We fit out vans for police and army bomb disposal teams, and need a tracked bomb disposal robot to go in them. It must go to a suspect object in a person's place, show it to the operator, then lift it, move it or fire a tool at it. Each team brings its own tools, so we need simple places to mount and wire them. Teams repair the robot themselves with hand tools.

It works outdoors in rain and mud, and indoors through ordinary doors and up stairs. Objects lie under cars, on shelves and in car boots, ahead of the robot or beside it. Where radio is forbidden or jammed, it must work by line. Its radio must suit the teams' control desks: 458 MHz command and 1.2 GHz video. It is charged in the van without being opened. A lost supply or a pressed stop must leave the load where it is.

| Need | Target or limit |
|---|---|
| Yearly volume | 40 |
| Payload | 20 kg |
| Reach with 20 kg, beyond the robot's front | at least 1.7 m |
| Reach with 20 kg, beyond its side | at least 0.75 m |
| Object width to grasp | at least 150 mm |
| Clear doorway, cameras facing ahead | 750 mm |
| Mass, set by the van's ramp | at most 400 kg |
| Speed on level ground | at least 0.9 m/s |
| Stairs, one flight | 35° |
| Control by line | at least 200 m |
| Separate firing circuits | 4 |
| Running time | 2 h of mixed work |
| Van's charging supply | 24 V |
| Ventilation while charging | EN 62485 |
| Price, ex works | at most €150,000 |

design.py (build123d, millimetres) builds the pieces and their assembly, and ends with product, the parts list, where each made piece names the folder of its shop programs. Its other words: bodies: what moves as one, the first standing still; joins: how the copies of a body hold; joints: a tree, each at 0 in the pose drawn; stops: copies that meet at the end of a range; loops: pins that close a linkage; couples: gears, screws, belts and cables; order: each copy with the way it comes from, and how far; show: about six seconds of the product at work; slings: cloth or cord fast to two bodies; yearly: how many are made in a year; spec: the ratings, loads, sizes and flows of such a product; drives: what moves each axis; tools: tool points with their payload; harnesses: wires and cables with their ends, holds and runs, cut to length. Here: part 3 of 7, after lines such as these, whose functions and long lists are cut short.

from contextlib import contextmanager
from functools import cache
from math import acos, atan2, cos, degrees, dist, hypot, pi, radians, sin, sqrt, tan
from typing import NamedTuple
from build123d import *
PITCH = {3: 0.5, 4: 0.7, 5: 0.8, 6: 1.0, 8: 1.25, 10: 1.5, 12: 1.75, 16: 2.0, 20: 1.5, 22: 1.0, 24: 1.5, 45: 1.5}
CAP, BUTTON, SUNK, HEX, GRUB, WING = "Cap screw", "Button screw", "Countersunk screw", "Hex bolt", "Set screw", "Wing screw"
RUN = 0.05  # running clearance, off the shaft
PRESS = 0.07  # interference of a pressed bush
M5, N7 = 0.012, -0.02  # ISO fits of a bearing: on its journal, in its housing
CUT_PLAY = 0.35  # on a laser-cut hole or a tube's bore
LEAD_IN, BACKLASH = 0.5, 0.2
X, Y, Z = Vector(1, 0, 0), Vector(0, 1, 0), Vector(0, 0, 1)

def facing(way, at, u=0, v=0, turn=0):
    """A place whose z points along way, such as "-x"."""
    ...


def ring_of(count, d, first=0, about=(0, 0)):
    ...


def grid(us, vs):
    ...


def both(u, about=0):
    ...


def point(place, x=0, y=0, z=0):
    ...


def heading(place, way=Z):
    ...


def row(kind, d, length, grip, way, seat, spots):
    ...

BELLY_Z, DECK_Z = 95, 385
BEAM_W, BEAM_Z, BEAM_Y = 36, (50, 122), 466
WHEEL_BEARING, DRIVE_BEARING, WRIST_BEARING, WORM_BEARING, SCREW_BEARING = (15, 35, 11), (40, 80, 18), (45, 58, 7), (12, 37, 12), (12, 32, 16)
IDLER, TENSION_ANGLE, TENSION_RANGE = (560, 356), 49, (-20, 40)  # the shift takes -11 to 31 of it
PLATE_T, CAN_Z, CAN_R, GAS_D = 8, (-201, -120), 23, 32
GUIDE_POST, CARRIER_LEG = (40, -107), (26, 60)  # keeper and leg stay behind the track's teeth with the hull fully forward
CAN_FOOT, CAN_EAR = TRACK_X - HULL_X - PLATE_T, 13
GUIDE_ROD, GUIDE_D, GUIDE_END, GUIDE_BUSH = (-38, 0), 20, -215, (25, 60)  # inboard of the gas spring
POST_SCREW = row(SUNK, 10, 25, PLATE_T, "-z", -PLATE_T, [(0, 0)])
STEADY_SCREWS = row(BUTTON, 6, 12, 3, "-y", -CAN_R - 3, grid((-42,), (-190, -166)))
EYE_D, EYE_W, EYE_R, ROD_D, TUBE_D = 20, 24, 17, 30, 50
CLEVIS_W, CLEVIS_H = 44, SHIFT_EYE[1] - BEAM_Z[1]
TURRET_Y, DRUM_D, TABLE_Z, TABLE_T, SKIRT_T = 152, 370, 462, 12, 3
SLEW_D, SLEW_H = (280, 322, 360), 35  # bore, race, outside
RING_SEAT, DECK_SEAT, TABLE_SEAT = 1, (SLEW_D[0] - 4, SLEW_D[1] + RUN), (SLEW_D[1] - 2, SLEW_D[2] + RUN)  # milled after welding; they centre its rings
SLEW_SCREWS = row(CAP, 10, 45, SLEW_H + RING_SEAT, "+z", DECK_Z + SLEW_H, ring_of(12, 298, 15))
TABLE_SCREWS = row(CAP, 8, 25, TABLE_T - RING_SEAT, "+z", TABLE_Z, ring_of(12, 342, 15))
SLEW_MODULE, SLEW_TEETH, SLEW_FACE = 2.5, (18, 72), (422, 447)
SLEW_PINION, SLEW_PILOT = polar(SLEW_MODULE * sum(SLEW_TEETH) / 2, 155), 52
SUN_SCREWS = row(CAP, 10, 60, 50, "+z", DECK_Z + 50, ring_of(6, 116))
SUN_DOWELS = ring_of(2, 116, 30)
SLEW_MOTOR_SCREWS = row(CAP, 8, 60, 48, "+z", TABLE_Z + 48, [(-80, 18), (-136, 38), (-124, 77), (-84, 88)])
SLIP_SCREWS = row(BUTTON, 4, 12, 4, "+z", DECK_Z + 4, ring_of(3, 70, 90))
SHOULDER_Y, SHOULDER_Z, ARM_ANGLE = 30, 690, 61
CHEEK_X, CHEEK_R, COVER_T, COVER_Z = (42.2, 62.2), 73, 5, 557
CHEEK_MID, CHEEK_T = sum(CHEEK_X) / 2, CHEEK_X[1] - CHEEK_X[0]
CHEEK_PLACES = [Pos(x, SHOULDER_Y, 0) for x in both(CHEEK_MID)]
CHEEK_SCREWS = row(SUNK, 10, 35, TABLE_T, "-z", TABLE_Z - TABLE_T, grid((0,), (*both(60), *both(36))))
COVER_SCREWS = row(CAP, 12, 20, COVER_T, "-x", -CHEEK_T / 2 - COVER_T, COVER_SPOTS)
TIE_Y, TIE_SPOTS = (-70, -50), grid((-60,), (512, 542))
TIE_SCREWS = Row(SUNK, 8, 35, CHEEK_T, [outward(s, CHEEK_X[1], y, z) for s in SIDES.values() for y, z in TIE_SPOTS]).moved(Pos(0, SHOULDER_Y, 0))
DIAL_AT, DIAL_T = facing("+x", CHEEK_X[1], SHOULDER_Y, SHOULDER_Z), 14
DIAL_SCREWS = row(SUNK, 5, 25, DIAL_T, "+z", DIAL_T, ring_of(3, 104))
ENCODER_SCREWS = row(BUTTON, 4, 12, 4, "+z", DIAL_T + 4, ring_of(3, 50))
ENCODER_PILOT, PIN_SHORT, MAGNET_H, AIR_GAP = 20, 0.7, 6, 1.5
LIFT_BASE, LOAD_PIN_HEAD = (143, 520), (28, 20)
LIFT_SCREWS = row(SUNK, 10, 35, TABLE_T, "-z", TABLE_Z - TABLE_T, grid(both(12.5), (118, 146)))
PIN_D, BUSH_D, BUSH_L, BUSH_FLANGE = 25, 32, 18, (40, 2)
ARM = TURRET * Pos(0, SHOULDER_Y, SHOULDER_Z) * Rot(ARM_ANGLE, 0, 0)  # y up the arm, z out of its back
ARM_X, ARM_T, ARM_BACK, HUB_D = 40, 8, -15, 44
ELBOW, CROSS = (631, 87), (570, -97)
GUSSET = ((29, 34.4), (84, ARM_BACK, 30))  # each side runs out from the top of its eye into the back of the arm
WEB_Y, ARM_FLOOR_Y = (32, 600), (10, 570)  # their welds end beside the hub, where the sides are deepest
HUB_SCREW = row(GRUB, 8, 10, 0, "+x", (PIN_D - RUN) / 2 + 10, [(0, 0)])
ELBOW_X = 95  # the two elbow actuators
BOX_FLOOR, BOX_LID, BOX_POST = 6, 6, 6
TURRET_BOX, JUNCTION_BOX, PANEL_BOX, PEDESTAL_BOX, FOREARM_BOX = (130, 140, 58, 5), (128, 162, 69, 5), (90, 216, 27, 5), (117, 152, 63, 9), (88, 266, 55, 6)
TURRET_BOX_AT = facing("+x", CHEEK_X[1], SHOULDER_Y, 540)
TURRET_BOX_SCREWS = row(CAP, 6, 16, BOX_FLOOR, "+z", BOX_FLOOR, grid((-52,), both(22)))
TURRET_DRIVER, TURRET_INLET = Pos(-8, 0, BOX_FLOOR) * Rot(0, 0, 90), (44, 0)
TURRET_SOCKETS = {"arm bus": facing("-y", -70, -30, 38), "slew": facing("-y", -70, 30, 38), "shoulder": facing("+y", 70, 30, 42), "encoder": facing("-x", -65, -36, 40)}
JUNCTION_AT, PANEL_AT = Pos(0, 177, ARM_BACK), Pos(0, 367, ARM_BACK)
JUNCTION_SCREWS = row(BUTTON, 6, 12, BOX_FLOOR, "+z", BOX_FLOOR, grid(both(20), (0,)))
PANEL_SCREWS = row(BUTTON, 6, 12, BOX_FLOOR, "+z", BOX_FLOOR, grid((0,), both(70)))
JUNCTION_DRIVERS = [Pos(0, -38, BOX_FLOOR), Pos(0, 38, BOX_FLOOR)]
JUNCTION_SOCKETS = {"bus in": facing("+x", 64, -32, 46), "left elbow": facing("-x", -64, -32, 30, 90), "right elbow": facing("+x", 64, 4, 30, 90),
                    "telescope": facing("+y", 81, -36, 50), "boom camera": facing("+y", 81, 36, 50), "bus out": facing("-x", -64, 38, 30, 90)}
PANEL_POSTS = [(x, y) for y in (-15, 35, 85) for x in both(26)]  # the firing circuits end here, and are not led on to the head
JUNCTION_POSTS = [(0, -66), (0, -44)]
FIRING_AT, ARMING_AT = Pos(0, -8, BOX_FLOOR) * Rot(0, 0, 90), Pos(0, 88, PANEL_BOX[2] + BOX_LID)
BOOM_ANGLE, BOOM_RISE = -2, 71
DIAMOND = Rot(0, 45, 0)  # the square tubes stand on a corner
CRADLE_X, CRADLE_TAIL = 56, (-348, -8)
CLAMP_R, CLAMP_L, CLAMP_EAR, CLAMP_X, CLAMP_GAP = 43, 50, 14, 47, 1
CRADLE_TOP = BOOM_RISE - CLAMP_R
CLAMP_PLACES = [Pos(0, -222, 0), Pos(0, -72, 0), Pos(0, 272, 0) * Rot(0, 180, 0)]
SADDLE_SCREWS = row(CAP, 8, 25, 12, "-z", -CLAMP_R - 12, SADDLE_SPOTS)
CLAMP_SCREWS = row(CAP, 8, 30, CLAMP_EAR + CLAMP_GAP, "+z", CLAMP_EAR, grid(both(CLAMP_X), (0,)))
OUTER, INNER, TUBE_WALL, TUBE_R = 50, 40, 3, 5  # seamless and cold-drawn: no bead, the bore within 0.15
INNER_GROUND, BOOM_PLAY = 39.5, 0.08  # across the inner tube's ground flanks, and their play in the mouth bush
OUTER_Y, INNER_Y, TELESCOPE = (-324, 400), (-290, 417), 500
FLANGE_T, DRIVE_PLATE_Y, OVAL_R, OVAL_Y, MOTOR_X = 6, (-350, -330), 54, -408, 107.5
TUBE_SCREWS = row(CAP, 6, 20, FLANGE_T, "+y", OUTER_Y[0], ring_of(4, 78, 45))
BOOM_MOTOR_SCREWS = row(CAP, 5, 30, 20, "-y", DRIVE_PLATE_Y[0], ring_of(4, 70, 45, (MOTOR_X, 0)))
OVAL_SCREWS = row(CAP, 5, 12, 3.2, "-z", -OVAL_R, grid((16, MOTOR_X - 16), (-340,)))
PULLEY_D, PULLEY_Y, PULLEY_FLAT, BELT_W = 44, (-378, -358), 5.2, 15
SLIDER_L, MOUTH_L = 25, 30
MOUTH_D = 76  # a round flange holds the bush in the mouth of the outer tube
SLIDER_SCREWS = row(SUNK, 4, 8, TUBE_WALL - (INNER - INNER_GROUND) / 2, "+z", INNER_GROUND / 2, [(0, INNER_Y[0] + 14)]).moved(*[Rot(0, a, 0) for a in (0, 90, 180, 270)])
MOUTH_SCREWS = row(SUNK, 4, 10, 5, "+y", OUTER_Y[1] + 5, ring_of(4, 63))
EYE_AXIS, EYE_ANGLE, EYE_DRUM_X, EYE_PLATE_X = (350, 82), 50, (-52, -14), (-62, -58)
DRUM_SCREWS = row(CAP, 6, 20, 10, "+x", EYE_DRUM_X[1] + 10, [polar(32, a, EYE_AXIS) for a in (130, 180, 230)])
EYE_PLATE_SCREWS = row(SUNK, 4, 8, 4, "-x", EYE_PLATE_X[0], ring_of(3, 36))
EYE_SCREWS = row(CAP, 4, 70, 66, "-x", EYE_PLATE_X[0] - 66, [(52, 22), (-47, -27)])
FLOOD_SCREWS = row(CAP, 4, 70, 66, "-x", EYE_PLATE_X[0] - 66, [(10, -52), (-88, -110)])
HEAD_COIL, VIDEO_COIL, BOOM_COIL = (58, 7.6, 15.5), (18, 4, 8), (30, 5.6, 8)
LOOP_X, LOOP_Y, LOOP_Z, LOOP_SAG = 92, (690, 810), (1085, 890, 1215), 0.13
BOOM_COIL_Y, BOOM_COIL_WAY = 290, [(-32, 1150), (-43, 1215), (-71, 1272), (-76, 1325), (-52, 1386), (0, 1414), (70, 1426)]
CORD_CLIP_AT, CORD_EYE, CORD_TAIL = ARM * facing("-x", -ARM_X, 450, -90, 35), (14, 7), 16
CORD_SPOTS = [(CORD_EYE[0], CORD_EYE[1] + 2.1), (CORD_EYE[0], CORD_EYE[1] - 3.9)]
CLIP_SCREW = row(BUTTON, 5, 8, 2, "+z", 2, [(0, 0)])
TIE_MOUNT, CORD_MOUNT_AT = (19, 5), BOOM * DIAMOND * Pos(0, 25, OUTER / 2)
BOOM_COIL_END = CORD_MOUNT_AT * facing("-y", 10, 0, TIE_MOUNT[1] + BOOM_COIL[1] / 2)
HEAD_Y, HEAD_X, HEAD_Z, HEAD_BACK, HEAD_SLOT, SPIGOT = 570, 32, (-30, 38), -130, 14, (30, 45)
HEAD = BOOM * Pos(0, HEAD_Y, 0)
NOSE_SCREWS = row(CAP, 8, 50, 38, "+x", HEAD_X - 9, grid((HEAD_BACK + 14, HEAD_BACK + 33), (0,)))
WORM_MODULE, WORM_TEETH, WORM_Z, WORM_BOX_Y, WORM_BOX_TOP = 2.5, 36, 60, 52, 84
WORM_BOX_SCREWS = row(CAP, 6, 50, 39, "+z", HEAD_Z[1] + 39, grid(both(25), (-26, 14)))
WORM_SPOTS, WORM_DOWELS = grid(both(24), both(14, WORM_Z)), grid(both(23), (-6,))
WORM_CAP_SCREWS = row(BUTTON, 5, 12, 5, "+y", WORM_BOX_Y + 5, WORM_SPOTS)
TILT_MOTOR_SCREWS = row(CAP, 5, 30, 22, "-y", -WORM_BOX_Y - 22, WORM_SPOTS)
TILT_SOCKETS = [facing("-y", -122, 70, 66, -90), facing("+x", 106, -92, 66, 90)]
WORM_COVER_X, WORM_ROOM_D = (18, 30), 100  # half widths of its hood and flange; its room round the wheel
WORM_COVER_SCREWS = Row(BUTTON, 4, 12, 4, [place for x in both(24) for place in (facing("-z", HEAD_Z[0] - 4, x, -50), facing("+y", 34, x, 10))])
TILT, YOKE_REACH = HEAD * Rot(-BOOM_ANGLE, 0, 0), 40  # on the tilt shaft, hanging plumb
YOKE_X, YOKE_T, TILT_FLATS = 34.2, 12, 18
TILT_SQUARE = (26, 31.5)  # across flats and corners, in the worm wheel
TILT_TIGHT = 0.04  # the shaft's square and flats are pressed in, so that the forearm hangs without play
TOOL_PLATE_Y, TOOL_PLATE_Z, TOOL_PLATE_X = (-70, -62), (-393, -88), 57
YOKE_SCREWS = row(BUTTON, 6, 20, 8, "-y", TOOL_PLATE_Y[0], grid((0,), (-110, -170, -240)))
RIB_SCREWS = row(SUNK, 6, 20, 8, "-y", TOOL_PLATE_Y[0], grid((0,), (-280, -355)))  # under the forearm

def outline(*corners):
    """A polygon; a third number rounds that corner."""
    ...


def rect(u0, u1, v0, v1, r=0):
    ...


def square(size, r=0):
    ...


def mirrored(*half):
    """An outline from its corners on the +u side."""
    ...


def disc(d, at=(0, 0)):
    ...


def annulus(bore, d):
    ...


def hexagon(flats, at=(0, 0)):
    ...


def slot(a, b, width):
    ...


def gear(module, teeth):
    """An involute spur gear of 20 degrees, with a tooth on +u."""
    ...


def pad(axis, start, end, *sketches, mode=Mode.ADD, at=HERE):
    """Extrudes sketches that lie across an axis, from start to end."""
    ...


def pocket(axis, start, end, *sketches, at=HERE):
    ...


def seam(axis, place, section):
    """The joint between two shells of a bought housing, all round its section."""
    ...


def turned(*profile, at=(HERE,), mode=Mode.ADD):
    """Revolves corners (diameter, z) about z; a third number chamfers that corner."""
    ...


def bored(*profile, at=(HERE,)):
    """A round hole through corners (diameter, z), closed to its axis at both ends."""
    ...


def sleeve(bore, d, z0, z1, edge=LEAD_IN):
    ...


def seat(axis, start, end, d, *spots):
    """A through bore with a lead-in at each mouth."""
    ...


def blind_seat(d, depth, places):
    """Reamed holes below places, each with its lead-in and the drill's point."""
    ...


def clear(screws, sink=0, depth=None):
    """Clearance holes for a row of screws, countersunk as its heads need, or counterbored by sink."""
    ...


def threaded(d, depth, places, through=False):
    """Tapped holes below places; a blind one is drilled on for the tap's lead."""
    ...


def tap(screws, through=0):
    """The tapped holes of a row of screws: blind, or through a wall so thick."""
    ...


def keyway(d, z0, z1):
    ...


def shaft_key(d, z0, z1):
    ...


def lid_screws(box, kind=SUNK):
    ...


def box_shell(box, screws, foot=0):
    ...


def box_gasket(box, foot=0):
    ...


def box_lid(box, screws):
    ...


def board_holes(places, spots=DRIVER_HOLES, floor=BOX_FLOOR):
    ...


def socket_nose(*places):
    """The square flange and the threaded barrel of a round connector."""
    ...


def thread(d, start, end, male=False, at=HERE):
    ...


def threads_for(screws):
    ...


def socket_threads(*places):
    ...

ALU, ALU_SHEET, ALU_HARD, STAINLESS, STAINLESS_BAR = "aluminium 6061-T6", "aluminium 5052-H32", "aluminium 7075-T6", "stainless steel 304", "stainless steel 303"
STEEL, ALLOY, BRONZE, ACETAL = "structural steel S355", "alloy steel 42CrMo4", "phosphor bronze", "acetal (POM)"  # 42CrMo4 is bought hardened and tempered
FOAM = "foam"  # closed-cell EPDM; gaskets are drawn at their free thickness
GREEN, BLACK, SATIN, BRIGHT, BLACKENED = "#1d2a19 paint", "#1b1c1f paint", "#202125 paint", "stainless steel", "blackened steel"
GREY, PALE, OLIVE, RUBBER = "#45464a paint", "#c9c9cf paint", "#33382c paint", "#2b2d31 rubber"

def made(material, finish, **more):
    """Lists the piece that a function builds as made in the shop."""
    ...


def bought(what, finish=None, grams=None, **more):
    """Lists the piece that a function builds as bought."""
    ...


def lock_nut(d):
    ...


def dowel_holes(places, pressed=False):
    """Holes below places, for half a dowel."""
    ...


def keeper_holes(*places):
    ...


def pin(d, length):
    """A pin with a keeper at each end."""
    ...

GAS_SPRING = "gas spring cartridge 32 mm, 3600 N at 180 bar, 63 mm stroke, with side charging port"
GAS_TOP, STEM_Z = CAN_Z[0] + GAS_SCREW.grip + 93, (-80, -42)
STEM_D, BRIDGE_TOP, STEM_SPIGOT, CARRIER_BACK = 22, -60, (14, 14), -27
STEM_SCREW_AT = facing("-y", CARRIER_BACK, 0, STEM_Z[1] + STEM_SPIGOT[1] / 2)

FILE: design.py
@bought(GAS_SPRING, BRIGHT, 90, threads=[thread(8, STEM_Z[0], STEM_Z[0] + 12, True)])
def make_gas_spring_rod():
    foot = CAN_Z[0] + 21 - TENSION_RANGE[0]
    with BuildPart() as part:
        turned((0, foot), (16, foot), (16, STEM_Z[0]), (8, STEM_Z[0]), (8, STEM_Z[0] + 12, LEAD_IN), (0, STEM_Z[0] + 12))
    return part.part


@made(STAINLESS_BAR, BRIGHT, threads=[thread(8, STEM_Z[0], STEM_Z[0] + 16)])
def make_tensioner_stem():
    """The gas spring keeps its spigot home in the carrier; a set screw holds the two together while the track is off."""
    (low, high), (d, length) = STEM_Z, STEM_SPIGOT
    with BuildPart() as part:
        turned((0, low), (STEM_D + PRESS, low, LEAD_IN), (STEM_D + PRESS, BRIDGE_TOP), (35, BRIDGE_TOP, 1), (35, high, 1), (d - RUN, high), (d - RUN, high + length, 1), (0, high + length))
        keeper_holes(facing("-z", low))
    return part.part


@made(STAINLESS_BAR, BRIGHT)
def make_tensioner_bridge():
    """Leads the idler's side load from the stem into the guide rod, past the gas spring."""
    with BuildPart() as part:
        pad("z", STEM_Z[0], BRIDGE_TOP, rect(GUIDE_ROD[0] - 17, 18, *both(18), 8))
        seat("z", STEM_Z[0], BRIDGE_TOP, STEM_D, (0, 0))
        seat("z", STEM_Z[0], BRIDGE_TOP, GUIDE_D - 2, GUIDE_ROD)
    return part.part


@made(ALLOY, "chrome")
def make_guide_rod():
    spigot = GUIDE_D - 2 + PRESS
    with BuildPart() as part:
        turned((0, GUIDE_END), (GUIDE_D - RUN, GUIDE_END, 1), (GUIDE_D - RUN, STEM_Z[0]), (spigot, STEM_Z[0]), (spigot, BRIDGE_TOP, 1), (0, BRIDGE_TOP))
    return part.part


@made(BRONZE, "bronze")
def make_guide_bush():
    (d, length), top, bore = GUIDE_BUSH, CAN_Z[1], GUIDE_D + 0.05  # pressing closes it to size
    with BuildPart() as part:
        turned((bore, top - length, LEAD_IN), (d + PRESS, top - length, LEAD_IN), (d + PRESS, top), (30, top), (30, top + 2, 0.3), (bore, top + 2, LEAD_IN))
    return part.part


@made(ALU, SATIN)
def make_idler_carrier():
    (y, z), (back, front) = GUIDE_POST, CARRIER_LEG
    with BuildPart() as part:
        pad("x", *both(BEAM_W / 2), outline((CARRIER_BACK, 27, 26), (CARRIER_BACK, STEM_Z[1], 2), (back, STEM_Z[1], 8.5), (back, -168, 8), (front, -168, 14), (front, -105, 30), (22, 27, 24)))
        seat("x", *both(BEAM_W / 2), WHEEL_BEARING[1] + N7, (0, 0))
        pocket("x", *both(BEAM_W / 2), slot((y, z - TENSION_RANGE[1]), (y, z - TENSION_RANGE[0]), 16))
        blind_seat(STEM_SPIGOT[0], STEM_SPIGOT[1] + 2, [facing("-z", STEM_Z[1])])
        threaded(6, -CARRIER_BACK, [STEM_SCREW_AT], through=True)
    return part.part


@made(STAINLESS_BAR, BRIGHT)
def make_guide_post():
    shoulder, end = both(BEAM_W / 2 + 0.2, CAN_FOOT)
    with BuildPart() as part:
        turned((0, 0), (24, 0, LEAD_IN), (24, shoulder, LEAD_IN), (15.9, shoulder), (15.9, end, LEAD_IN), (0, end))
        keeper_holes(facing("+z", end))
        tap(POST_SCREW)
    return part.part

@made(ALU_SHEET, SATIN)
def make_actuator_guard():
    """A sloping fork that sheds stones off the shift actuator's tube."""
    with BuildPart() as part:
        pad("y", *both(1.5), outline((-50, -300, 3), (-29, -300, 3), (-29, -232, 24), (29, -232, 24), (29, -300, 3), (38, -300, 3), (38, -226, 20), (-26, -154, 8), (-55, -154, 8), (-55, -270, 8)))
        clear(STEADY_SCREWS.moved(Pos(0, CAN_R + 1.5, 0)))
    return part.part


# ---------------------------------------------------------------- turret

SLEWING_RING = "four-point slewing ring bearing 280x360, sealed"
SLEW_MOTOR = "geared DC motor 62 N m, worm and planetary 375:1, 24 V 100 W 3000 rpm, with brake 1 N m and absolute encoder over 4 output turns"  # one turn of the turret
SLIP_RING = "sealed slip ring with flange gasket, 2 x 20 A and 4 signal ways"


@bought(SLEWING_RING, "steel", 4200)
def make_slewing_ring_inner():
    bore, race, _ = SLEW_D
    with BuildPart() as part:
        turned((bore, DECK_Z - RING_SEAT), (race, DECK_Z - RING_SEAT, 0.3), (race, DECK_Z + 16), (race + 8, DECK_Z + 20), (race, DECK_Z + 24), (race, DECK_Z + SLEW_H), (bore, DECK_Z + SLEW_H))
        clear(SLEW_SCREWS)
    return part.part


@bought(SLEWING_RING, "steel", 6500, threads=threads_for(TABLE_SCREWS))
def make_slewing_ring_outer():
    race, outside, top = SLEW_D[1] + 0.2, SLEW_D[2], TABLE_Z - TABLE_T + RING_SEAT
    with BuildPart() as part:
        turned((race, DECK_Z + 6), (outside, DECK_Z + 6), (outside, top, 0.3), (race, top), (race, DECK_Z + 24), (race + 8, DECK_Z + 20), (race, DECK_Z + 16))
        tap(TABLE_SCREWS)
    return part.part


@made(ALLOY, BLACKENED)
def make_slew_gear():
    with BuildPart() as part:
        pad("z", *SLEW_FACE, gear(SLEW_MODULE, SLEW_TEETH[1]))
        pad("z", DECK_Z, SLEW_FACE[0], disc(138))
        seat("z", DECK_Z, SLEW_FACE[1], 92, (0, 0))
        clear(SUN_SCREWS, 12)
        dowel_holes([facing("-z", DECK_Z, *p) for p in SUN_DOWELS])
    return part.part


@made(ALLOY, BLACKENED)
def make_slew_pinion():
    with BuildPart() as part:
        pad("z", *SLEW_FACE, gear(SLEW_MODULE, SLEW_TEETH[0]))
        seat("z", *SLEW_FACE, 20, (0, 0))
        keyway(20, *SLEW_FACE)
    return part.part


@bought(SLEW_MOTOR, BLACK, 3300)
def make_slew_gearmotor():
    can = facing("-x", -46, 152, 528)
    with BuildPart() as part:
        pad("z", TABLE_Z, TABLE_Z + SLEW_MOTOR_SCREWS.grip, outline((-70, 8), (-70, 146), (-100, 146), (-100, 118), (-145, 72), (-145, 32), (-118, 8)))
        pad("z", TABLE_Z - TABLE_T + 1, TABLE_Z, disc(SLEW_PILOT - RUN, SLEW_PINION))
        turned((0, 0), (84, 0, 2), (84, 60), (88, 60), (88, 66, 1), (0, 66), at=[can])
        pad("z", 66, 68, *[disc(6, p) for p in ring_of(6, 76)], at=can)
        pocket("z", TABLE_Z - TABLE_T, TABLE_Z + 25, disc(28.1, SLEW_PINION))
        clear(SLEW_MOTOR_SCREWS)
    return part.part


@bought(SLEW_MOTOR, "steel", 250, threads=[thread(8, SLEW_FACE[0] + 0.5, SLEW_FACE[0] + 16.5)])
def make_slew_output():
    end = SLEW_FACE[0] + 0.5
    with BuildPart() as part:
        turned((0, end), (20, end, LEAD_IN), (20, SLEW_FACE[1]), (28, SLEW_FACE[1]), (28, TABLE_Z + 24.9), (0, TABLE_Z + 24.9))
        shaft_key(20, end + 1, SLEW_FACE[1])
        keeper_holes(facing("-z", end))
    return part.part


@bought(SLIP_RING, "aluminium", 260)
def make_slip_ring_stator():
    with BuildPart() as part:
        turned((0, DECK_Z), (82, DECK_Z), (82, DECK_Z + 4), (56, DECK_Z + 4), (56, DECK_Z + 58), (30.1, DECK_Z + 58), (30.1, DECK_Z + 20), (0, DECK_Z + 20))
        clear(SLIP_SCREWS)
    return part.part


@bought(SLIP_RING, "black plastic", 90)
def make_slip_ring_rotor():
    with BuildPart() as part:
        pad("z", DECK_Z + 20.1, TABLE_Z - TABLE_T, disc(30))
        pad("z", TABLE_Z - TABLE_T, TABLE_Z, square(21.8, 4))
    return part.part


@made(ALU, BLACK)
def make_turret_plate():
    under = TABLE_Z - TABLE_T
    with BuildPart() as part:
        pad("z", under, TABLE_Z, disc(DRUM_D + 2))
        pocket("z", under, TABLE_Z, square(22.2, 4), disc(SLEW_PILOT, SLEW_PINION))
        pocket("z", under, under + RING_SEAT, annulus(*TABLE_SEAT))
        for screws in (TABLE_SCREWS, CHEEK_SCREWS.moved(*CHEEK_PLACES), LIFT_SCREWS):
            clear(screws)
        tap(SLEW_MOTOR_SCREWS, TABLE_T)
    return part.part


SKIRT_Z = (DECK_Z + 3, TABLE_Z - TABLE_T)


@made(ALU_SHEET, BLACK)
def make_turret_skirt():
    with BuildPart() as part:
        pad("z", *SKIRT_Z, disc(DRUM_D))
        pocket("z", *SKIRT_Z, disc(DRUM_D - 2 * SKIRT_T))
    return part.part


def cheek(place):
    """The features that both cheeks share."""
    pad("x", *both(CHEEK_T / 2), mirrored((22, TABLE_Z + 70, 12), (22, TABLE_Z), (CHEEK_R, TABLE_Z), (CHEEK_R, SHOULDER_Z)), disc(2 * CHEEK_R, (0, SHOULDER_Z)))
    seat("x", *both(CHEEK_T / 2), BUSH_D, (0, SHOULDER_Z))
    tap(CHEEK_SCREWS)
    clear(TIE_SCREWS.seen_from(place))


@made(ALU, SATIN)
def make_left_cheek():
    with BuildPart() as part:
        cheek(CHEEK_PLACES[0])
        tap(COVER_SCREWS, CHEEK_T)
    return part.part


@made(ALU, SATIN)
def make_right_cheek():
    with BuildPart() as part:
        cheek(CHEEK_PLACES[1])
        for screws in (DIAL_SCREWS.moved(DIAL_AT), TURRET_BOX_SCREWS.moved(TURRET_BOX_AT)):
            tap(screws.seen_from(CHEEK_PLACES[1]), CHEEK_T)
    return part.part


@made(ALU, SATIN)
def make_cheek_tie():
    with BuildPart() as part:
        pad("x", *both(CHEEK_X[0]), rect(SHOULDER_Y + TIE_Y[0], SHOULDER_Y + TIE_Y[1], 495, 595))
        tap(TIE_SCREWS)
    return part.part


@made(ALU, SATIN)
def make_cheek_cover():
    with BuildPart() as part:
        pad("x", -CHEEK_T / 2 - COVER_T, -CHEEK_T / 2, rect(*both(CHEEK_R), COVER_Z, SHOULDER_Z), disc(2 * CHEEK_R, (0, SHOULDER_Z)))
        clear(COVER_SCREWS)
        pocket("x", -CHEEK_T / 2 - COVER_T, -CHEEK_T / 2, disc(8, (-38, SHOULDER_Z + 40)))
    return part.part


@made(ALU, SATIN)
def make_encoder_cover():
    with BuildPart() as part:
        turned((ENCODER_PILOT, 0), (126, 0, LEAD_IN), (126, DIAL_T, 2), (ENCODER_PILOT, DIAL_T, LEAD_IN))
        clear(DIAL_SCREWS)
        tap(ENCODER_SCREWS, DIAL_T)
    return part.part


ENCODER_SOCKET = facing("+z", DIAL_T + 24, turn=-150)
ENCODER_OUT = Rot(0, 0, 60) * facing("+x", 26, 0, DIAL_T + 15)  # the bus goes on to the load pin


@bought("contactless magnetic absolute encoder 24 V, CAN in and out, gap 1 to 3, offset to 0.5", BLACK, 150, threads=socket_threads(ENCODER_SOCKET))
def make_shoulder_encoder():
    """It has no shaft and no bearing, so the pivot's play and load don't reach it."""
    face, pilot = MAGNET_H + AIR_GAP - PIN_SHORT, ENCODER_PILOT - RUN
    with BuildPart() as part:
        turned((0, face), (pilot, face, LEAD_IN), (pilot, DIAL_T), (60, DIAL_T), (60, DIAL_T + 4), (40, DIAL_T + 4), (40, DIAL_T + 24, 1), (0, DIAL_T + 24))
        pad("z", -8, 0, disc(12), at=ENCODER_OUT)
        socket_nose(ENCODER_SOCKET)
        clear(ENCODER_SCREWS)
    return part.part


@bought("encoder magnet in a hexagon screw M6x10, with locking patch", BRIGHT, 6, threads=[thread(6, 0, -10, True)])
def make_encoder_magnet():
    with BuildPart() as part:
        turned((0, -10), (6, -10, LEAD_IN), (6, 0), (0, 0))
        pad("z", 0, MAGNET_H, hexagon(10))
    return part.part


@made(ALU_HARD, SATIN)
def make_shoulder_clevis():
    y, z = LIFT_BASE
    with BuildPart() as part:
        pad("x", *both(CLEVIS_W / 2), outline((y - 38, TABLE_Z), (y + 17, TABLE_Z), (y + 17, z + 17, 16), (y - 17, z + 17, 16), (y - 38, TABLE_Z + 34, 10)))
        pocket("z", z - 21, z + 20, rect(*both(EYE_W / 2 + 0.2), *both(45, y)))
        seat("x", *both(CLEVIS_W / 2), EYE_D, LIFT_BASE)
        tap(LIFT_SCREWS)
    return part.part


@bought("two-axis load pin 20x44, 20 kN, 24 V, CAN, with its lead", BRIGHT, 190, threads=[thread(8, 0.4 - CLEVIS_W, 16.4 - CLEVIS_W)])
def make_load_pin():
    """The shoulder actuator stands on it, so it weighs arm and load at rest too"""
    d, height = LOAD_PIN_HEAD
    with BuildPart() as part:
        turned((0, 0.4 - CLEVIS_W), (EYE_D - RUN, 0.4 - CLEVIS_W, 1), (EYE_D - RUN, 0), (d, 0), (d, height, 1), (0, height))
        keeper_holes(facing("-z", 0.4 - CLEVIS_W))
    return part.part


@made(ALU, SATIN)
def make_turret_box():
    with BuildPart() as part:
        box_shell(TURRET_BOX, lid_screws(TURRET_BOX, BUTTON))
        clear(TURRET_BOX_SCREWS)
        pocket("z", 0, BOX_FLOOR, disc(24, TURRET_INLET))
        board_holes([TURRET_DRIVER])
        threaded(20, TURRET_BOX[3] + 1, TURRET_SOCKETS.values(), through=True)
    return part.part


@made(FOAM, "black rubber")
def make_turret_box_gasket():
    return box_gasket(TURRET_BOX)


@made(ALU_SHEET, SATIN)
def make_turret_box_lid():
    with BuildPart() as part:
        box_lid(TURRET_BOX, lid_screws(TURRET_BOX, BUTTON))
    return part.part


# ---------------------------------------------------------------- lower arm

@made(ALU, BLACK)
def make_arm_side():
    with BuildPart() as part:
        pad("x", *both(ARM_T / 2), outline((0, -45), (CROSS[0] + 22, CROSS[1] - 26, 24), (ELBOW[0] + 32, ELBOW[1] - 6), (ELBOW[0] - 25, ELBOW[1] + 21), (510, ARM_BACK, 40),
                                            *reversed(GUSSET)),
            disc(90), disc(66, ELBOW))
        pocket("x", *both(ARM_T / 2), disc(HUB_D + CUT_PLAY), disc(HUB_D + CUT_PLAY, ELBOW), disc(PIN_D, CROSS))
        tap(CLIP_SCREW.moved(CORD_CLIP_AT).seen_from(ARM * Pos(ARM_T / 2 - ARM_X, 0, 0)), ARM_T)
    return part.part


@made(ALU, BLACK)
def make_arm_web():
    with BuildPart() as part:
        pad("z", ARM_BACK - ARM_T, ARM_BACK, rect(*both(ARM_X - ARM_T), *WEB_Y))
        tap(JUNCTION_SCREWS.moved(JUNCTION_AT), ARM_T)
        tap(PANEL_SCREWS.moved(PANEL_AT), ARM_T)
    return part.part


ARM_FLOOR_AT = Pos(0, 0, -29) * Rot(-2.5, 0, 0)


@made(ALU, BLACK)
def make_arm_floor():
    """Closes the arm to a box against the turret's torque, clear of the shoulder actuator"""
    with BuildPart() as part:
        pad("z", -4, 0, rect(*both(ARM_X - ARM_T), *ARM_FLOOR_Y))
    return part.part


@made(ALU, BLACK)
def make_shoulder_hub():
    with BuildPart() as part:
        sleeve(PIN_D, HUB_D, *both(ARM_X))
        tap(HUB_SCREW, 14)
    return part.part


@made(ALU, BLACK)
def make_elbow_hub():
    with BuildPart() as part:
        sleeve(BUSH_D, HUB_D, *both(ARM_X))
    return part.part


@made(STAINLESS_BAR, BRIGHT)
def make_shoulder_pin():
    """It turns with the arm, and carries the encoder's magnet."""
    end = CHEEK_X[1] - PIN_SHORT
    with BuildPart() as part:
        turned((0, -end), (PIN_D - RUN, -end, 1), (PIN_D - RUN, end, 1), (0, end))
        threaded(6, 12, [facing("+z", end)])
    return part.part


@made(STAINLESS_BAR, BRIGHT)
def make_elbow_pin():
    return pin(PIN_D, 2 * CRADLE_X - 0.4)


CROSS_END = ELBOW_X + EYE_W / 2 + 0.2


@made(ALLOY, "zinc steel")
def make_cross_shaft():
    """Stepped down at its ends for the eyes of the elbow actuators."""
    step, eye, body = ELBOW_X - EYE_W / 2 - 0.5, EYE_D - RUN, PIN_D - RUN
    with BuildPart() as part:
        turned((0, -CROSS_END), (eye, -CROSS_END, 1), (eye, -step), (body, -step, LEAD_IN), (body, step, LEAD_IN), (eye, step), (eye, CROSS_END, 1), (0, CROSS_END))
        keeper_holes(facing("+z", CROSS_END), facing("-z", -CROSS_END))
    return part.part


def shaft_spacer(start, end):
    with BuildPart() as part:
        sleeve(PIN_D + 0.2, 33, start, end)
    return part.part


@made(ALU, SATIN)
def make_rod_spacer():
    return shaft_spacer(EYE_W / 2 + 0.2, ARM_X - ARM_T - 0.1)


@made(ALU, SATIN)
def make_arm_spacer():
    return shaft_spacer(ARM_X, ELBOW_X - EYE_W / 2 - 0.2)


@made(ALU, SATIN)
def make_cradle_spacer():
    return shaft_spacer(CRADLE_X, ELBOW_X - EYE_W / 2 - 0.2)


LINK_HOLE_Z = 16  # the way from the junction box into the terminal panel


@made(ALU, SATIN)
def make_junction_box():
    with BuildPart() as part:
        box_shell(JUNCTION_BOX, lid_screws(JUNCTION_BOX))
        clear(JUNCTION_SCREWS)
        board_holes(JUNCTION_DRIVERS)
        threaded(20, JUNCTION_BOX[3] + 3, JUNCTION_SOCKETS.values(), through=True)
        pocket("y", 70, JUNCTION_BOX[1] / 2, disc(12, (0, LINK_HOLE_Z)))
    return part.part


@made(FOAM, "black rubber")
def make_junction_box_gasket():
    return box_gasket(JUNCTION_BOX)


@made(ALU_SHEET, SATIN)
def make_junction_box_lid():
    with BuildPart() as part:
        box_lid(JUNCTION_BOX, lid_screws(JUNCTION_BOX))
        threaded(6, BOX_LID, [Pos(u, v, JUNCTION_BOX[2] + BOX_LID) for u, v in JUNCTION_POSTS], through=True)
    return part.part


@made(ALU, SATIN)
def make_terminal_box():
    with BuildPart() as part:
        box_shell(PANEL_BOX, lid_screws(PANEL_BOX))
        clear(PANEL_SCREWS)
        board_holes([FIRING_AT])
        pocket("y", -PANEL_BOX[1] / 2, -90, disc(12, (0, LINK_HOLE_Z)))
    return part.part


@made(FOAM, "black rubber")
def make_terminal_box_gasket():
    return box_gasket(PANEL_BOX)


@made(ALU_SHEET, SATIN)
def make_terminal_panel():
    with BuildPart() as part:
        box_lid(PANEL_BOX, lid_screws(PANEL_BOX))
        threaded(6, BOX_LID, [Pos(u, v, PANEL_BOX[2] + BOX_LID) for u, v in PANEL_POSTS], through=True)
        threaded(12, BOX_LID, [ARMING_AT], through=True)
    return part.part


@bought("sealed key switch 24 V 1 A, M12", BRIGHT, 20, threads=[thread(12, 0, -7, True)])
def make_arming_switch():
    """Without its key no firing relay can pull in"""
    with BuildPart() as part:
        turned((0, -12), (10, -12), (10, -7), (12, -7), (12, 0), (17, 0), (17, 12, 1.5), (0, 12))
        pocket("z", 4, 12, rect(*both(0.8), *both(4)))
    return part.part


def binding_post():
    with BuildPart() as part:
        turned((0, -9), (2, -9), (2, -7), (6, -7), (6, 0), (16, 0), (16, 5), (9, 5), (9, 8), (15, 8), (13, 22, 2), (4, 22), (4, 12), (0, 12))
    return part.part


@bought("insulated binding post M6, red", "#c0202a plastic", 10, threads=[thread(6, 0, -7, True)])
def make_red_terminal():
    return binding_post()


@bought("insulated binding post M6, black", "black plastic", 10, threads=[thread(6, 0, -7, True)])
def make_black_terminal():
    return binding_post()


# ---------------------------------------------------------------- cradle and boom

@made(ALU, GREY)
def make_cradle():
    y, z = CRADLE_TAIL
    with BuildPart() as part:
        pad("x", *both(CRADLE_X), outline((26, -26, 25), (26, CRADLE_TOP, 25), (y + 44, CRADLE_TOP, 6), (y + 16, z + 18, 11), (y - 17, z + 17, 16), (y - 17, z - 17, 16),
                                         (y + 20, z - 17, 16), (y + 62, 6, 20), (-44, 6, 11), (-20, -26, 22)))
        pocket("z", -30, CRADLE_TOP, rect(*both(ARM_X + BUSH_FLANGE[1] + 0.2), -48, 50, 8.5))
        seat("x", *both(CRADLE_X), PIN_D, (0, 0), CRADLE_TAIL)
        clear(SADDLE_SCREWS.moved(*[Pos(0, 0, BOOM_RISE) * place for place in CLAMP_PLACES[:2]]), 10)
    return part.part


def tube_seat():
    """The vee of a clamp, on the flanks of the boom."""
    pocket("y", *both(CLAMP_L / 2), square(OUTER, TUBE_R - 0.5), at=DIAMOND)


@made(ALU, SATIN)
def make_clamp_saddle():
    with BuildPart() as part:
        pad("y", *both(CLAMP_L / 2), mirrored((40, -CLAMP_R), (40, -CLAMP_EAR - 2, 4.5), (CLAMP_X + 9, -CLAMP_EAR - 2), (CLAMP_X + 9, -CLAMP_GAP)))
        tube_seat()
        tap(SADDLE_SCREWS)
        tap(CLAMP_SCREWS, CLAMP_EAR + 3)
    return part.part


@made(ALU_HARD, SATIN)
def make_clamp_cap():
    with BuildPart() as part:
        pad("y", *both(CLAMP_L / 2), mirrored((CLAMP_X + 9, CLAMP_GAP), (CLAMP_X + 9, CLAMP_EAR), (37, CLAMP_EAR, 4.5), (26, CLAMP_R, 30)))
        tube_seat()
        clear(CLAMP_SCREWS)
    return part.part


@bought("tee knob screw M8x30", "black plastic", 45, threads=[thread(8, 0, -30, True)])
def make_clamp_knob():
    with BuildPart() as part:
        turned((0, -30), (8, -30, LEAD_IN), (8, 0), (14, 0), (14, 30), (0, 30))
        pad("z", 28, 40, slot((0, -17), (0, 17), 16))
    return part.part


def square_tube(size, span):
    pad("y", *span, square(size, TUBE_R))
    pocket("y", *span, square(size - 2 * TUBE_WALL, TUBE_R - TUBE_WALL))


@made(STEEL, BLACK)
def make_outer_tube():
    with BuildPart() as part:
        square_tube(OUTER, OUTER_Y)
    return part.part


@made(STEEL, BLACKENED)
def make_inner_tube():
    with BuildPart() as part:
        square_tube(INNER, INNER_Y)
        pad("y", *INNER_Y, square(INNER_GROUND), mode=Mode.INTERSECT)
        clear(SLIDER_SCREWS)
    return part.part


@made(STEEL, BLACK)
def make_boom_flange():
    with BuildPart() as part:
        pad("y", OUTER_Y[0] - FLANGE_T, OUTER_Y[0], disc(98))
        pocket("y", OUTER_Y[0] - FLANGE_T, OUTER_Y[0], disc(27))
        clear(TUBE_SCREWS)
    return part.part


@made(STEEL, BLACK)
def make_mouth_flange():
    span = OUTER_Y[1] - FLANGE_T, OUTER_Y[1]
    with BuildPart() as part:
        pad("y", *span, disc(MOUTH_D))
        pocket("y", *span, square(OUTER + CUT_PLAY, TUBE_R))
        tap(MOUTH_SCREWS, FLANGE_T)
    return part.part


NOSE_AT, NOSE_DOWEL = facing("+y", HEAD_BACK), Pos(0, -21.5)  # the dowel keeps the head from turning on its spigot


@made(STEEL, BLACKENED)
def make_boom_nose():
    back = INNER_Y[1] - HEAD_Y - HEAD_BACK
    with BuildPart() as part:
        turned((0, back), (58, back, 1), (58, 0, 1), (SPIGOT[0] - RUN, 0), (SPIGOT[0] - RUN, SPIGOT[1], 1), (0, SPIGOT[1]))
        clear(NOSE_SCREWS.seen_from(NOSE_AT))
        dowel_holes([NOSE_DOWEL], pressed=True)
    return part.part


@made(BRONZE, "bronze")
def make_mouth_bush():
    mouth = OUTER_Y[1]
    with BuildPart() as part:
        pad("y", mouth - MOUTH_L, mouth, square(OUTER - 2 * TUBE_WALL - CUT_PLAY, 4))
        pad("y", mouth, mouth + MOUTH_SCREWS.grip, disc(MOUTH_D))
        pocket("y", mouth - MOUTH_L, mouth + MOUTH_SCREWS.grip, square(INNER_GROUND + BOOM_PLAY, TUBE_R - 0.9))
        clear(MOUTH_SCREWS)
    return part.part


NUT_AT = facing("-y", INNER_Y[0] - SLIDER_L)


@made(BRONZE, "bronze")
def make_boom_slider():
    start = INNER_Y[0]
    with BuildPart() as part:
        pad("y", start - SLIDER_L, start, square(OUTER - 2 * TUBE_WALL - CUT_PLAY, 4))
        pad("y", start, start + SLIDER_L, square(INNER - 2 * TUBE_WALL - CUT_PLAY, 4))
        pocket("y", *both(SLIDER_L, start), disc(24 - PITCH[24]))
        threaded(24, 20, [NUT_AT], through=True)
        tap(SLIDER_SCREWS, 10)
    return part.part


LEAD_SCREW = "lead screw Tr16x4 with machined end, bronze nut and pinned stop collar"
LEAD_NUT_L = 17


def pulley_flat(start, end):
    pocket("z", start, end, rect(PULLEY_FLAT - RUN, 7, *both(5)))


@bought(LEAD_SCREW, "steel", 800, threads=[thread(10, PULLEY_Y[0] + 2, PULLEY_Y[0] - 14, True)])
def make_lead_screw():
    """A nut clamps the pulley and the bearing against its shoulder, so that it can pull as well as push."""
    end, step, shoulder, journal = PULLEY_Y[0] - 14, PULLEY_Y[0] + 2, DRIVE_PLATE_Y[1], SCREW_BEARING[0] + M5
    hub, collar = shoulder - SCREW_BEARING[2], NUT_AT.position.Y + LEAD_NUT_L + TELESCOPE
    with BuildPart() as part:
        turned((0, end), (10, end, 1), (10, step), (12 - RUN, step), (12 - RUN, hub), (journal, hub), (journal, shoulder), (16, shoulder),
               (16, collar), (21, collar), (21, collar + 12, 1), (0, collar + 12))
        pulley_flat(step, hub)
    return part.part


@bought("ISO7040 M10")
def make_pulley_nut():
    return lock_nut(10)


@bought(LEAD_SCREW, "bronze", 70, threads=[thread(24, 0, -LEAD_NUT_L, True)])
def make_lead_nut():
    head = NUT_AT.position.Y - OUTER_Y[0]  # it meets the boom's flange when the boom is shut
    with BuildPart() as part:
        pad("z", -LEAD_NUT_L, 0, disc(24))
        pad("z", 0, head, hexagon(30))
        pocket("z", -LEAD_NUT_L, head, disc(16.1))
    return part.part


@made(ALU, SATIN)
def make_boom_drive_plate():
    bore = SCREW_BEARING[1] + N7
    with BuildPart() as part:
        pad("y", *DRIVE_PLATE_Y, slot((0, 0), (MOTOR_X, 0), 2 * (OVAL_R - OVAL_SCREWS.grip)))
        bored((bore + 1, 0), (bore, -LEAD_IN), (bore, -SCREW_BEARING[2]), (27, -SCREW_BEARING[2]), (27, -20), at=[facing("+y", DRIVE_PLATE_Y[1])])
        seat("y", *DRIVE_PLATE_Y, 40, (MOTOR_X, 0))
        tap(TUBE_SCREWS, 20)
        clear(BOOM_MOTOR_SCREWS)
        tap(OVAL_SCREWS)
    return part.part


@made(ALU, SATIN)
def make_oval_cover():
    with BuildPart() as part:
        pad("y", OVAL_Y, DRIVE_PLATE_Y[1], slot((0, 0), (MOTOR_X, 0), 2 * OVAL_R))
        pocket("y", OVAL_Y + 4, DRIVE_PLATE_Y[1], slot((0, 0), (MOTOR_X, 0), 2 * (OVAL_R - 3)))
        clear(OVAL_SCREWS)
    return part.part


BOOM_MOTOR = "geared DC motor, planetary 6:1, 24 V 150 W 2700 rpm, with multi-turn potentiometer and geared limit switches"
BOOM_MOTOR_SOCKET = facing("+z", 230, turn=-90)
BOOM_MOTOR_AT = facing("+y", DRIVE_PLATE_Y[1], MOTOR_X)


@bought(BOOM_MOTOR, BLACK, 3000, threads=[*threads_for(BOOM_MOTOR_SCREWS.seen_from(BOOM_MOTOR_AT)), *socket_threads(BOOM_MOTOR_SOCKET)])
def make_telescope_gearmotor():
    with BuildPart() as part:
        turned((12.1, -5), (40 - RUN, -5, LEAD_IN), (40 - RUN, 0), (82, 0), (82, 18), (94, 18, 1), (94, 46, 1), (88, 46), (88, 230, 3), (0, 230), (0, 30), (12.1, 30))
        socket_nose(BOOM_MOTOR_SOCKET)
        tap(BOOM_MOTOR_SCREWS.seen_from(BOOM_MOTOR_AT))
    return part.part


@bought(BOOM_MOTOR, "steel", 80)
def make_telescope_output():
    with BuildPart() as part:
        turned((0, PULLEY_Y[0] - DRIVE_PLATE_Y[1]), (12, PULLEY_Y[0] - DRIVE_PLATE_Y[1], LEAD_IN), (12, 29.9), (0, 29.9))
        pulley_flat(PULLEY_Y[0] - DRIVE_PLATE_Y[1], -SCREW_BEARING[2])
    return part.part


PULLEY_SCREW = row(GRUB, 4, 6, 0, "+x", PULLEY_FLAT - RUN + 6, [(0, PULLEY_Y[1] + 4)])


@bought("timing pulley HTD 5M, 28 teeth, 15 wide, D-bore 12", "aluminium", 85, threads=[thread(4, 0, -6, at=PULLEY_SCREW.places[0])])
def make_pulley():
    back, front = PULLEY_Y
    hub = DRIVE_PLATE_Y[1] - SCREW_BEARING[2]
    with BuildPart() as part:
        turned((12, back), (50, back), (50, back + 2), (PULLEY_D, back + 2), (PULLEY_D, front - 2), (50, front - 2), (50, front), (24, front), (24, hub - 3), (18, hub), (12, hub))
        pad("z", back, hub, rect(PULLEY_FLAT, 7, *both(4)))
        threaded(4, 9, [PULLEY_SCREW.places[0] * Pos(0, 0, 1)], through=True)
    return part.part


@bought("toothed belt HTD 5M, 355 long, 15 wide", "black rubber", 20, material="rubber CR")
def make_toothed_belt():
    span = both(BELT_W / 2, sum(PULLEY_Y) / 2)
    with BuildPart() as part:
        pad("y", *span, slot((0, 0), (MOTOR_X, 0), PULLEY_D + 4))
        pocket("y", *span, slot((0, 0), (MOTOR_X, 0), PULLEY_D))
    return part.part


# ---------------------------------------------------------------- coiled leads and their holders

@bought("P-clip 12 mm, rubber lined", "black plastic", 6)
def make_cord_clip():
    with BuildPart() as part:
        pad("y", -6, 6, disc(14, CORD_EYE), rect(-6, CORD_EYE[0], 0, CLIP_SCREW.grip))
        pocket("y", -6, 6, disc(11.8, CORD_EYE))
        clear(CLIP_SCREW)
    return part.part


@bought("bonded cable tie mount 19x19", "black plastic", 1)
def make_tie_mount():
    size, height = TIE_MOUNT
    with BuildPart() as part:
        pad("z", 0, 1.5, square(size, 2))
        pad("z", 0, height, rect(-3, 3, -6, 6))
        pocket("x", -3, 3, rect(-3.5, 3.5, 1.5, height - 1.3))
    return part.part

def retractile_cord(coil, spine, across, leave, start, end, sag=0):
    """Half turns along a spine, entered along across and left along leave, with a tail to each end; its weight opens it upward by sag."""
    d, cord, pitch = coil
    turns, run, lowest = [], 0, spine.bounding_box().min.Z
    while run < spine.length:
        at, way = spine @ (run / spine.length), spine % (run / spine.length)
        turns.append(at + across.cross(way) * d / 2 * (-1) ** len(turns))
        run += (pitch + sag * max(0, at.Z - lowest - d)) / 2
    turns = turns[:len(turns) - (len(turns) + (leave == across)) % 2]
    arcs = [Edge.make_tangent_arc(a, across * (-1) ** k, b) for k, (a, b) in enumerate(zip(turns, turns[1:]))]
    near, far = (point(place, z=straight) for place, straight in ((start, 2 * CORD_TAIL), (end, CORD_TAIL)))
    path = Wire([Edge.make_line(start.position, near), Edge.make_spline([near, turns[0]], [heading(start), across]), *arcs,
                 Edge.make_spline([turns[-1], far], [leave, -heading(end)]), Edge.make_line(far, end.position)])
    with BuildPart() as part:
        with BuildSketch(Plane(start)):
            Circle(cord / 2)
        sweep(path=path)
    return part.part


def boot_of(name):
    return Plane(PORTS[name]["at"], z_dir=PORTS[name]["out"]).location


def hanging_cord(coil, spot_in_clip, sag):
    rear, low, front = ([Vector(LOOP_X, y, z) for y in LOOP_Y] for z in LOOP_Z)
    spine = Wire([Edge.make_line(rear[0], low[0]), Edge.make_tangent_arc(low[0], -Z, low[1]), Edge.make_line(low[1], front[1])])
    return retractile_cord(coil, spine, X, X, CORD_CLIP_AT * facing("+y", -CORD_TAIL, *spot_in_clip), Pos(heading(HEAD, Y) * (CORD_EYE[1] - spot_in_clip[1])) * boot_of("head in"), sag)


TWIN_CORD = "twin retractile cable, 4x0.75 round a screened video pair, rubber jacket, 0.7 to 2 m"


@bought(TWIN_CORD, RUBBER, 420, material="rubber CR")
def make_head_cord():
    return hanging_cord(HEAD_COIL, CORD_SPOTS[0], LOOP_SAG)


@bought(TWIN_CORD, RUBBER, 90, material="rubber CR")
def make_video_cord():
    return hanging_cord(VIDEO_COIL, CORD_SPOTS[1], 0.01)


@bought("retractile cable 6x0.5, rubber jacket, 0.4 to 1.2 m", RUBBER, 200, material="rubber CR")
def make_telescope_cord():
    spine = Edge.make_spline([Vector(x, BOOM_COIL_Y, z) for x, z in BOOM_COIL_WAY])
    return retractile_cord(BOOM_COIL, spine, -Y, Y, boot_of("arm telescope"), BOOM_COIL_END)


# ---------------------------------------------------------------- boom camera

@made(ALU, SATIN)
def make_camera_bracket():
    y = CLAMP_PLACES[2].position.Y
    with BuildPart() as part:
        pad("z", CLAMP_R, CLAMP_R + 12, rect(*both(40), *both(CLAMP_L / 2, y)))
        pad("x", EYE_DRUM_X[1], EYE_DRUM_X[1] + 10, outline((y - CLAMP_L / 2, CLAMP_R), (342, CLAMP_R), (342, 120, 6), (305, 120, 10), (y - CLAMP_L / 2, 76, 10)))
        clear(SADDLE_SCREWS.moved(CLAMP_PLACES[2]))
        clear(DRUM_SCREWS)
    return part.part


TILT_UNIT = "sealed camera tilt servo 24 V 10 W, worm-geared motor with potentiometer, CAN"
DRUM_SOCKET = facing("+x", EYE_DRUM_X[1], EYE_AXIS[0] + 14, EYE_AXIS[1], -90)


@bought(TILT_UNIT, BLACK, 650, threads=[*threads_for(DRUM_SCREWS), *socket_threads(DRUM_SOCKET)])
def make_camera_tilt_drive():
    width = EYE_DRUM_X[1] - EYE_DRUM_X[0]
    with BuildPart() as part:
        turned((0, 0), (96, 0, 2), (96, width, 2), (30.1, width), (30.1, 20), (0, 20), at=[facing("-x", EYE_DRUM_X[1], *EYE_AXIS)])
        socket_nose(DRUM_SOCKET)
        tap(DRUM_SCREWS)
    return part.part


@bought(TILT_UNIT, "aluminium", 60, threads=threads_for(EYE_PLATE_SCREWS))
def make_camera_tilt_output():
    with BuildPart() as part:
        pad("x", EYE_PLATE_X[1], EYE_DRUM_X[0] - 0.5, disc(48))
        pad("x", EYE_PLATE_X[1], EYE_DRUM_X[1] - 20.1, disc(30))
        tap(EYE_PLATE_SCREWS, 5.5)
    return part.part


@made(ALU_SHEET, SATIN)
def make_camera_plate():
    with BuildPart() as part:
        pad("x", *EYE_PLATE_X, outline((60, 30, 3), (-55, 30, 3), (-55, -42, 6), (-98, -42, 3), (-98, -120, 3), (20, -120, 3), (20, -35, 6), (60, -35, 3)))
        clear(EYE_PLATE_SCREWS)
        tap(EYE_SCREWS, 4)
        tap(FLOOD_SCREWS, 4)
    return part.part


EYE_SOCKET, FLOOD_SOCKET = facing("-y", -55, -96, 0, 180), facing("-y", -138, -96, -82)


@bought("sealed zoom camera 24 V 5 W, CAN", "#3a3c40 paint", 550, threads=socket_threads(EYE_SOCKET))
def make_boom_camera():
    face = EYE_PLATE_X[0] - 70
    with BuildPart() as part:
        pad("x", face, EYE_PLATE_X[0], rect(-55, 60, -35, 30, 2))
        bored((50, 0), (44, -4), at=[facing("+y", 60, -96, -2)])
        seam("x", face + 3, rect(-55, 60, -35, 30, 2))
        pad("x", face - 1, face, *[disc(5, p) for p in [*grid((-14, 19), (22, -27)), (52, -27), (-47, 22)]])
        socket_nose(EYE_SOCKET)
        clear(EYE_SCREWS, 4)
    return part.part


@bought("LED floodlamp with laser pointer 24 V 10 W", "#3a3c40 paint", 600, threads=socket_threads(FLOOD_SOCKET))
def make_boom_lamp():
    with BuildPart() as part:
        pad("x", EYE_PLATE_X[0] - 70, EYE_PLATE_X[0], rect(-98, 20, -120, -42, 8))
        pad("x", EYE_PLATE_X[0] - 68, EYE_PLATE_X[0] - 2, rect(-138, -97, -112, -50, 2))
        bored((58, 0), (50, -4), at=[facing("+y", 20, -96, -81)])
        seam("y", -10, rect(EYE_PLATE_X[0] - 70, EYE_PLATE_X[0], -120, -42))
        pad("x", EYE_PLATE_X[0] - 71, EYE_PLATE_X[0] - 70, *[disc(5, p) for p in [*grid((-39,), (-52, -110)), (10, -110), (-88, -52)]])
        socket_nose(FLOOD_SOCKET)
        clear(FLOOD_SCREWS, 4)
    return part.part


# ---------------------------------------------------------------- head

@made(ALU_HARD, GREY)
def make_head_fork():
    low, high = HEAD_Z
    with BuildPart() as part:
        pad("x", *both(HEAD_X), outline((HEAD_BACK, low), (30, low, 29), (30, high), (HEAD_BACK, high)))
        pocket("z", low, high, rect(*both(HEAD_SLOT), -56, 50, 8.5))
        seat("x", *both(HEAD_X), BUSH_D, (0, 0))
        bored((SPIGOT[0] + 2, 0), (SPIGOT[0], 1), (SPIGOT[0], SPIGOT[1] + 2), at=[NOSE_AT])
        clear(NOSE_SCREWS, 9, 23)
        threaded(8, HEAD_X, [place * Pos(0, 0, -23) for place in NOSE_SCREWS.places], through=True)
        tap(WORM_BOX_SCREWS)
        tap(WORM_COVER_SCREWS)
        dowel_holes([NOSE_AT * NOSE_DOWEL * Rot(180, 0, 0), *[Pos(*p, high) for p in WORM_DOWELS]], pressed=True)
    return part.part


@made(ALU, GREY)
def make_worm_box():
    with BuildPart() as part:
        pad("y", *both(WORM_BOX_Y), rect(*both(HEAD_X), HEAD_Z[1], WORM_BOX_TOP))
        seat("y", *both(WORM_BOX_Y), WORM_BEARING[1] + N7, (0, WORM_Z))
        pocket("z", HEAD_Z[1], WORM_Z - 6, rect(*both(HEAD_SLOT), *both(37), 6.5))
        clear(WORM_BOX_SCREWS, 7)
        dowel_holes([facing("-z", HEAD_Z[1], *p) for p in WORM_DOWELS])
        tap(WORM_CAP_SCREWS)
        tap(TILT_MOTOR_SCREWS)
    return part.part


@made(ALU_HARD, GREY)
def make_worm_cap():
    with BuildPart() as part:
        pad("y", WORM_BOX_Y, WORM_BOX_Y + 5, rect(*both(HEAD_X), HEAD_Z[1], WORM_BOX_TOP, 3))
        pocket("y", WORM_BOX_Y, WORM_BOX_Y + 1.5, disc(28, (0, WORM_Z)))
        clear(WORM_CAP_SCREWS)
    return part.part


@made(ACETAL, "black plastic")
def make_worm_cover():
    """Shuts the fork's slot from below and ahead. It is bedded in sealant, which also fills the gap under the tilt gearmotor."""
    (low, high), (hood, flange), t = HEAD_Z, WORM_COVER_X, WORM_COVER_SCREWS.grip
    top = high - 0.2
    with BuildPart() as part:
        pad("x", *both(flange), outline((-64, low - t), (30 + t, low - t, 29 + t), (30 + t, top), (-64, top)))
        pad("x", *both(hood), disc(WORM_ROOM_D + 10))
        pocket("x", *both(HEAD_SLOT), disc(WORM_ROOM_D))
        pocket("x", *both(flange), outline((-70, low), (30, low, 29), (30, 70), (-70, 70)))
        pocket("x", *both(flange), rect(0, 70, top, 70))
        clear(WORM_COVER_SCREWS)
    return part.part


# The set runs on dry-film grease, sliding at 0.1 m/s. 300 N m shear the wheel's teeth with 62 MPa (DIN 3996), of 128 allowed.
WORM_SET = "worm reducer set 36:1, module 2.5, self-locking, hardened worm, wheel 26 wide in CuAl10Ni with a square bore"
TILT_MOTOR = "geared DC servo motor 50:1, 24 V 150 W 3000 rpm, hollow output, with multi-turn encoder and CAN drive"


@bought(WORM_SET, "bronze", 1000)
def make_worm_wheel():
    with BuildPart() as part:
        pad("z", *both(13), gear(WORM_MODULE, WORM_TEETH))
        pad("z", *both(HEAD_SLOT - 0.2), disc(44))
        pocket("z", *both(HEAD_SLOT), square(TILT_SQUARE[0], 4))
    return part.part


@bought(WORM_SET, "steel", 380)
def make_worm():
    """Drawn at the root of its thread"""
    root, shoulder = 2 * WORM_Z - WORM_MODULE * (WORM_TEETH + 2) - 1, WORM_BOX_Y - WORM_BEARING[2]
    journal = WORM_BEARING[0] + M5
    with BuildPart() as part:
        turned((0, -WORM_BOX_Y - 1), (journal, -WORM_BOX_Y - 1), (journal, -shoulder), (18, -shoulder), (18, -25), (root, -22), (root, 22), (18, 25), (18, shoulder), (journal, shoulder), (journal, WORM_BOX_Y, LEAD_IN), (0, WORM_BOX_Y))
        pad("z", -WORM_BOX_Y - 18, -WORM_BOX_Y - 1, hexagon(10))
    return part.part


@bought(TILT_MOTOR, "#a9a79c paint", 1300, threads=socket_threads(*TILT_SOCKETS))
def make_tilt_gearmotor():
    with BuildPart() as part:
        pad("y", -WORM_BOX_Y - 22, -WORM_BOX_Y, rect(-HEAD_X, 70, HEAD_Z[1] + 1, 92, 4))
        turned((0, 0), (68, 0, 8), (68, 69, 2), (0, 69), at=[TILT_SOCKETS[0] * Rot(180, 0, 0)])
        pad("z", -10, 0, square(32, 4), at=TILT_SOCKETS[1])
        pocket("y", -WORM_BOX_Y - 20, -WORM_BOX_Y, disc(24.1, (0, WORM_Z)))
        socket_nose(*TILT_SOCKETS)
        clear(TILT_MOTOR_SCREWS)
    return part.part


@bought(TILT_MOTOR, "steel", 50)
def make_tilt_output():
    with BuildPart() as part:
        pad("z", -WORM_BOX_Y - 19.9, -WORM_BOX_Y - 1, disc(24))
        pocket("z", -WORM_BOX_Y - 18.5, -WORM_BOX_Y, hexagon(10))
    return part.part


@made(ALLOY, BLACKENED)
def make_tilt_shaft():
    end = YOKE_X + YOKE_T - 0.4
    with BuildPart() as part:
        add(pin(PIN_D, 2 * end))
        for way in (1, -1):
            pocket("z", way * YOKE_X, way * end, *[Rot(0, 0, a) * rect((TILT_FLATS + TILT_TIGHT) / 2, 15, *both(15)) for a in (0, 180)])
        pad("z", *both(HEAD_SLOT - 0.2), disc(TILT_SQUARE[1]))
        pocket("z", *both(HEAD_SLOT), *[Rot(0, 0, a) * rect((TILT_SQUARE[0] + TILT_TIGHT) / 2, 17, *both(12)) for a in (0, 90, 180, 270)])
    return part.part


# ---------------------------------------------------------------- forearm

@made(ALU_HARD, SATIN)
def make_yoke():
    """It runs on down the tool plate as its rib."""
    back, (rear, front) = TOOL_PLATE_Y[1], both(28, -YOKE_REACH)
    with BuildPart() as part:
        pad("x", *both(YOKE_T / 2), outline((front, 28, 27), (rear, 28, 27), (rear, -50, 30), (back, -76, 10), (back, -385), (-36, -385, 8), (-34, -184, 30), (front, -80, 30)))
        pocket("x", *both(YOKE_T / 2), rect(*both(PIN_D / 2, -YOKE_REACH), *both(TILT_FLATS / 2), 3.5))
        tap(YOKE_SCREWS)
        tap(RIB_SCREWS)
    return part.part
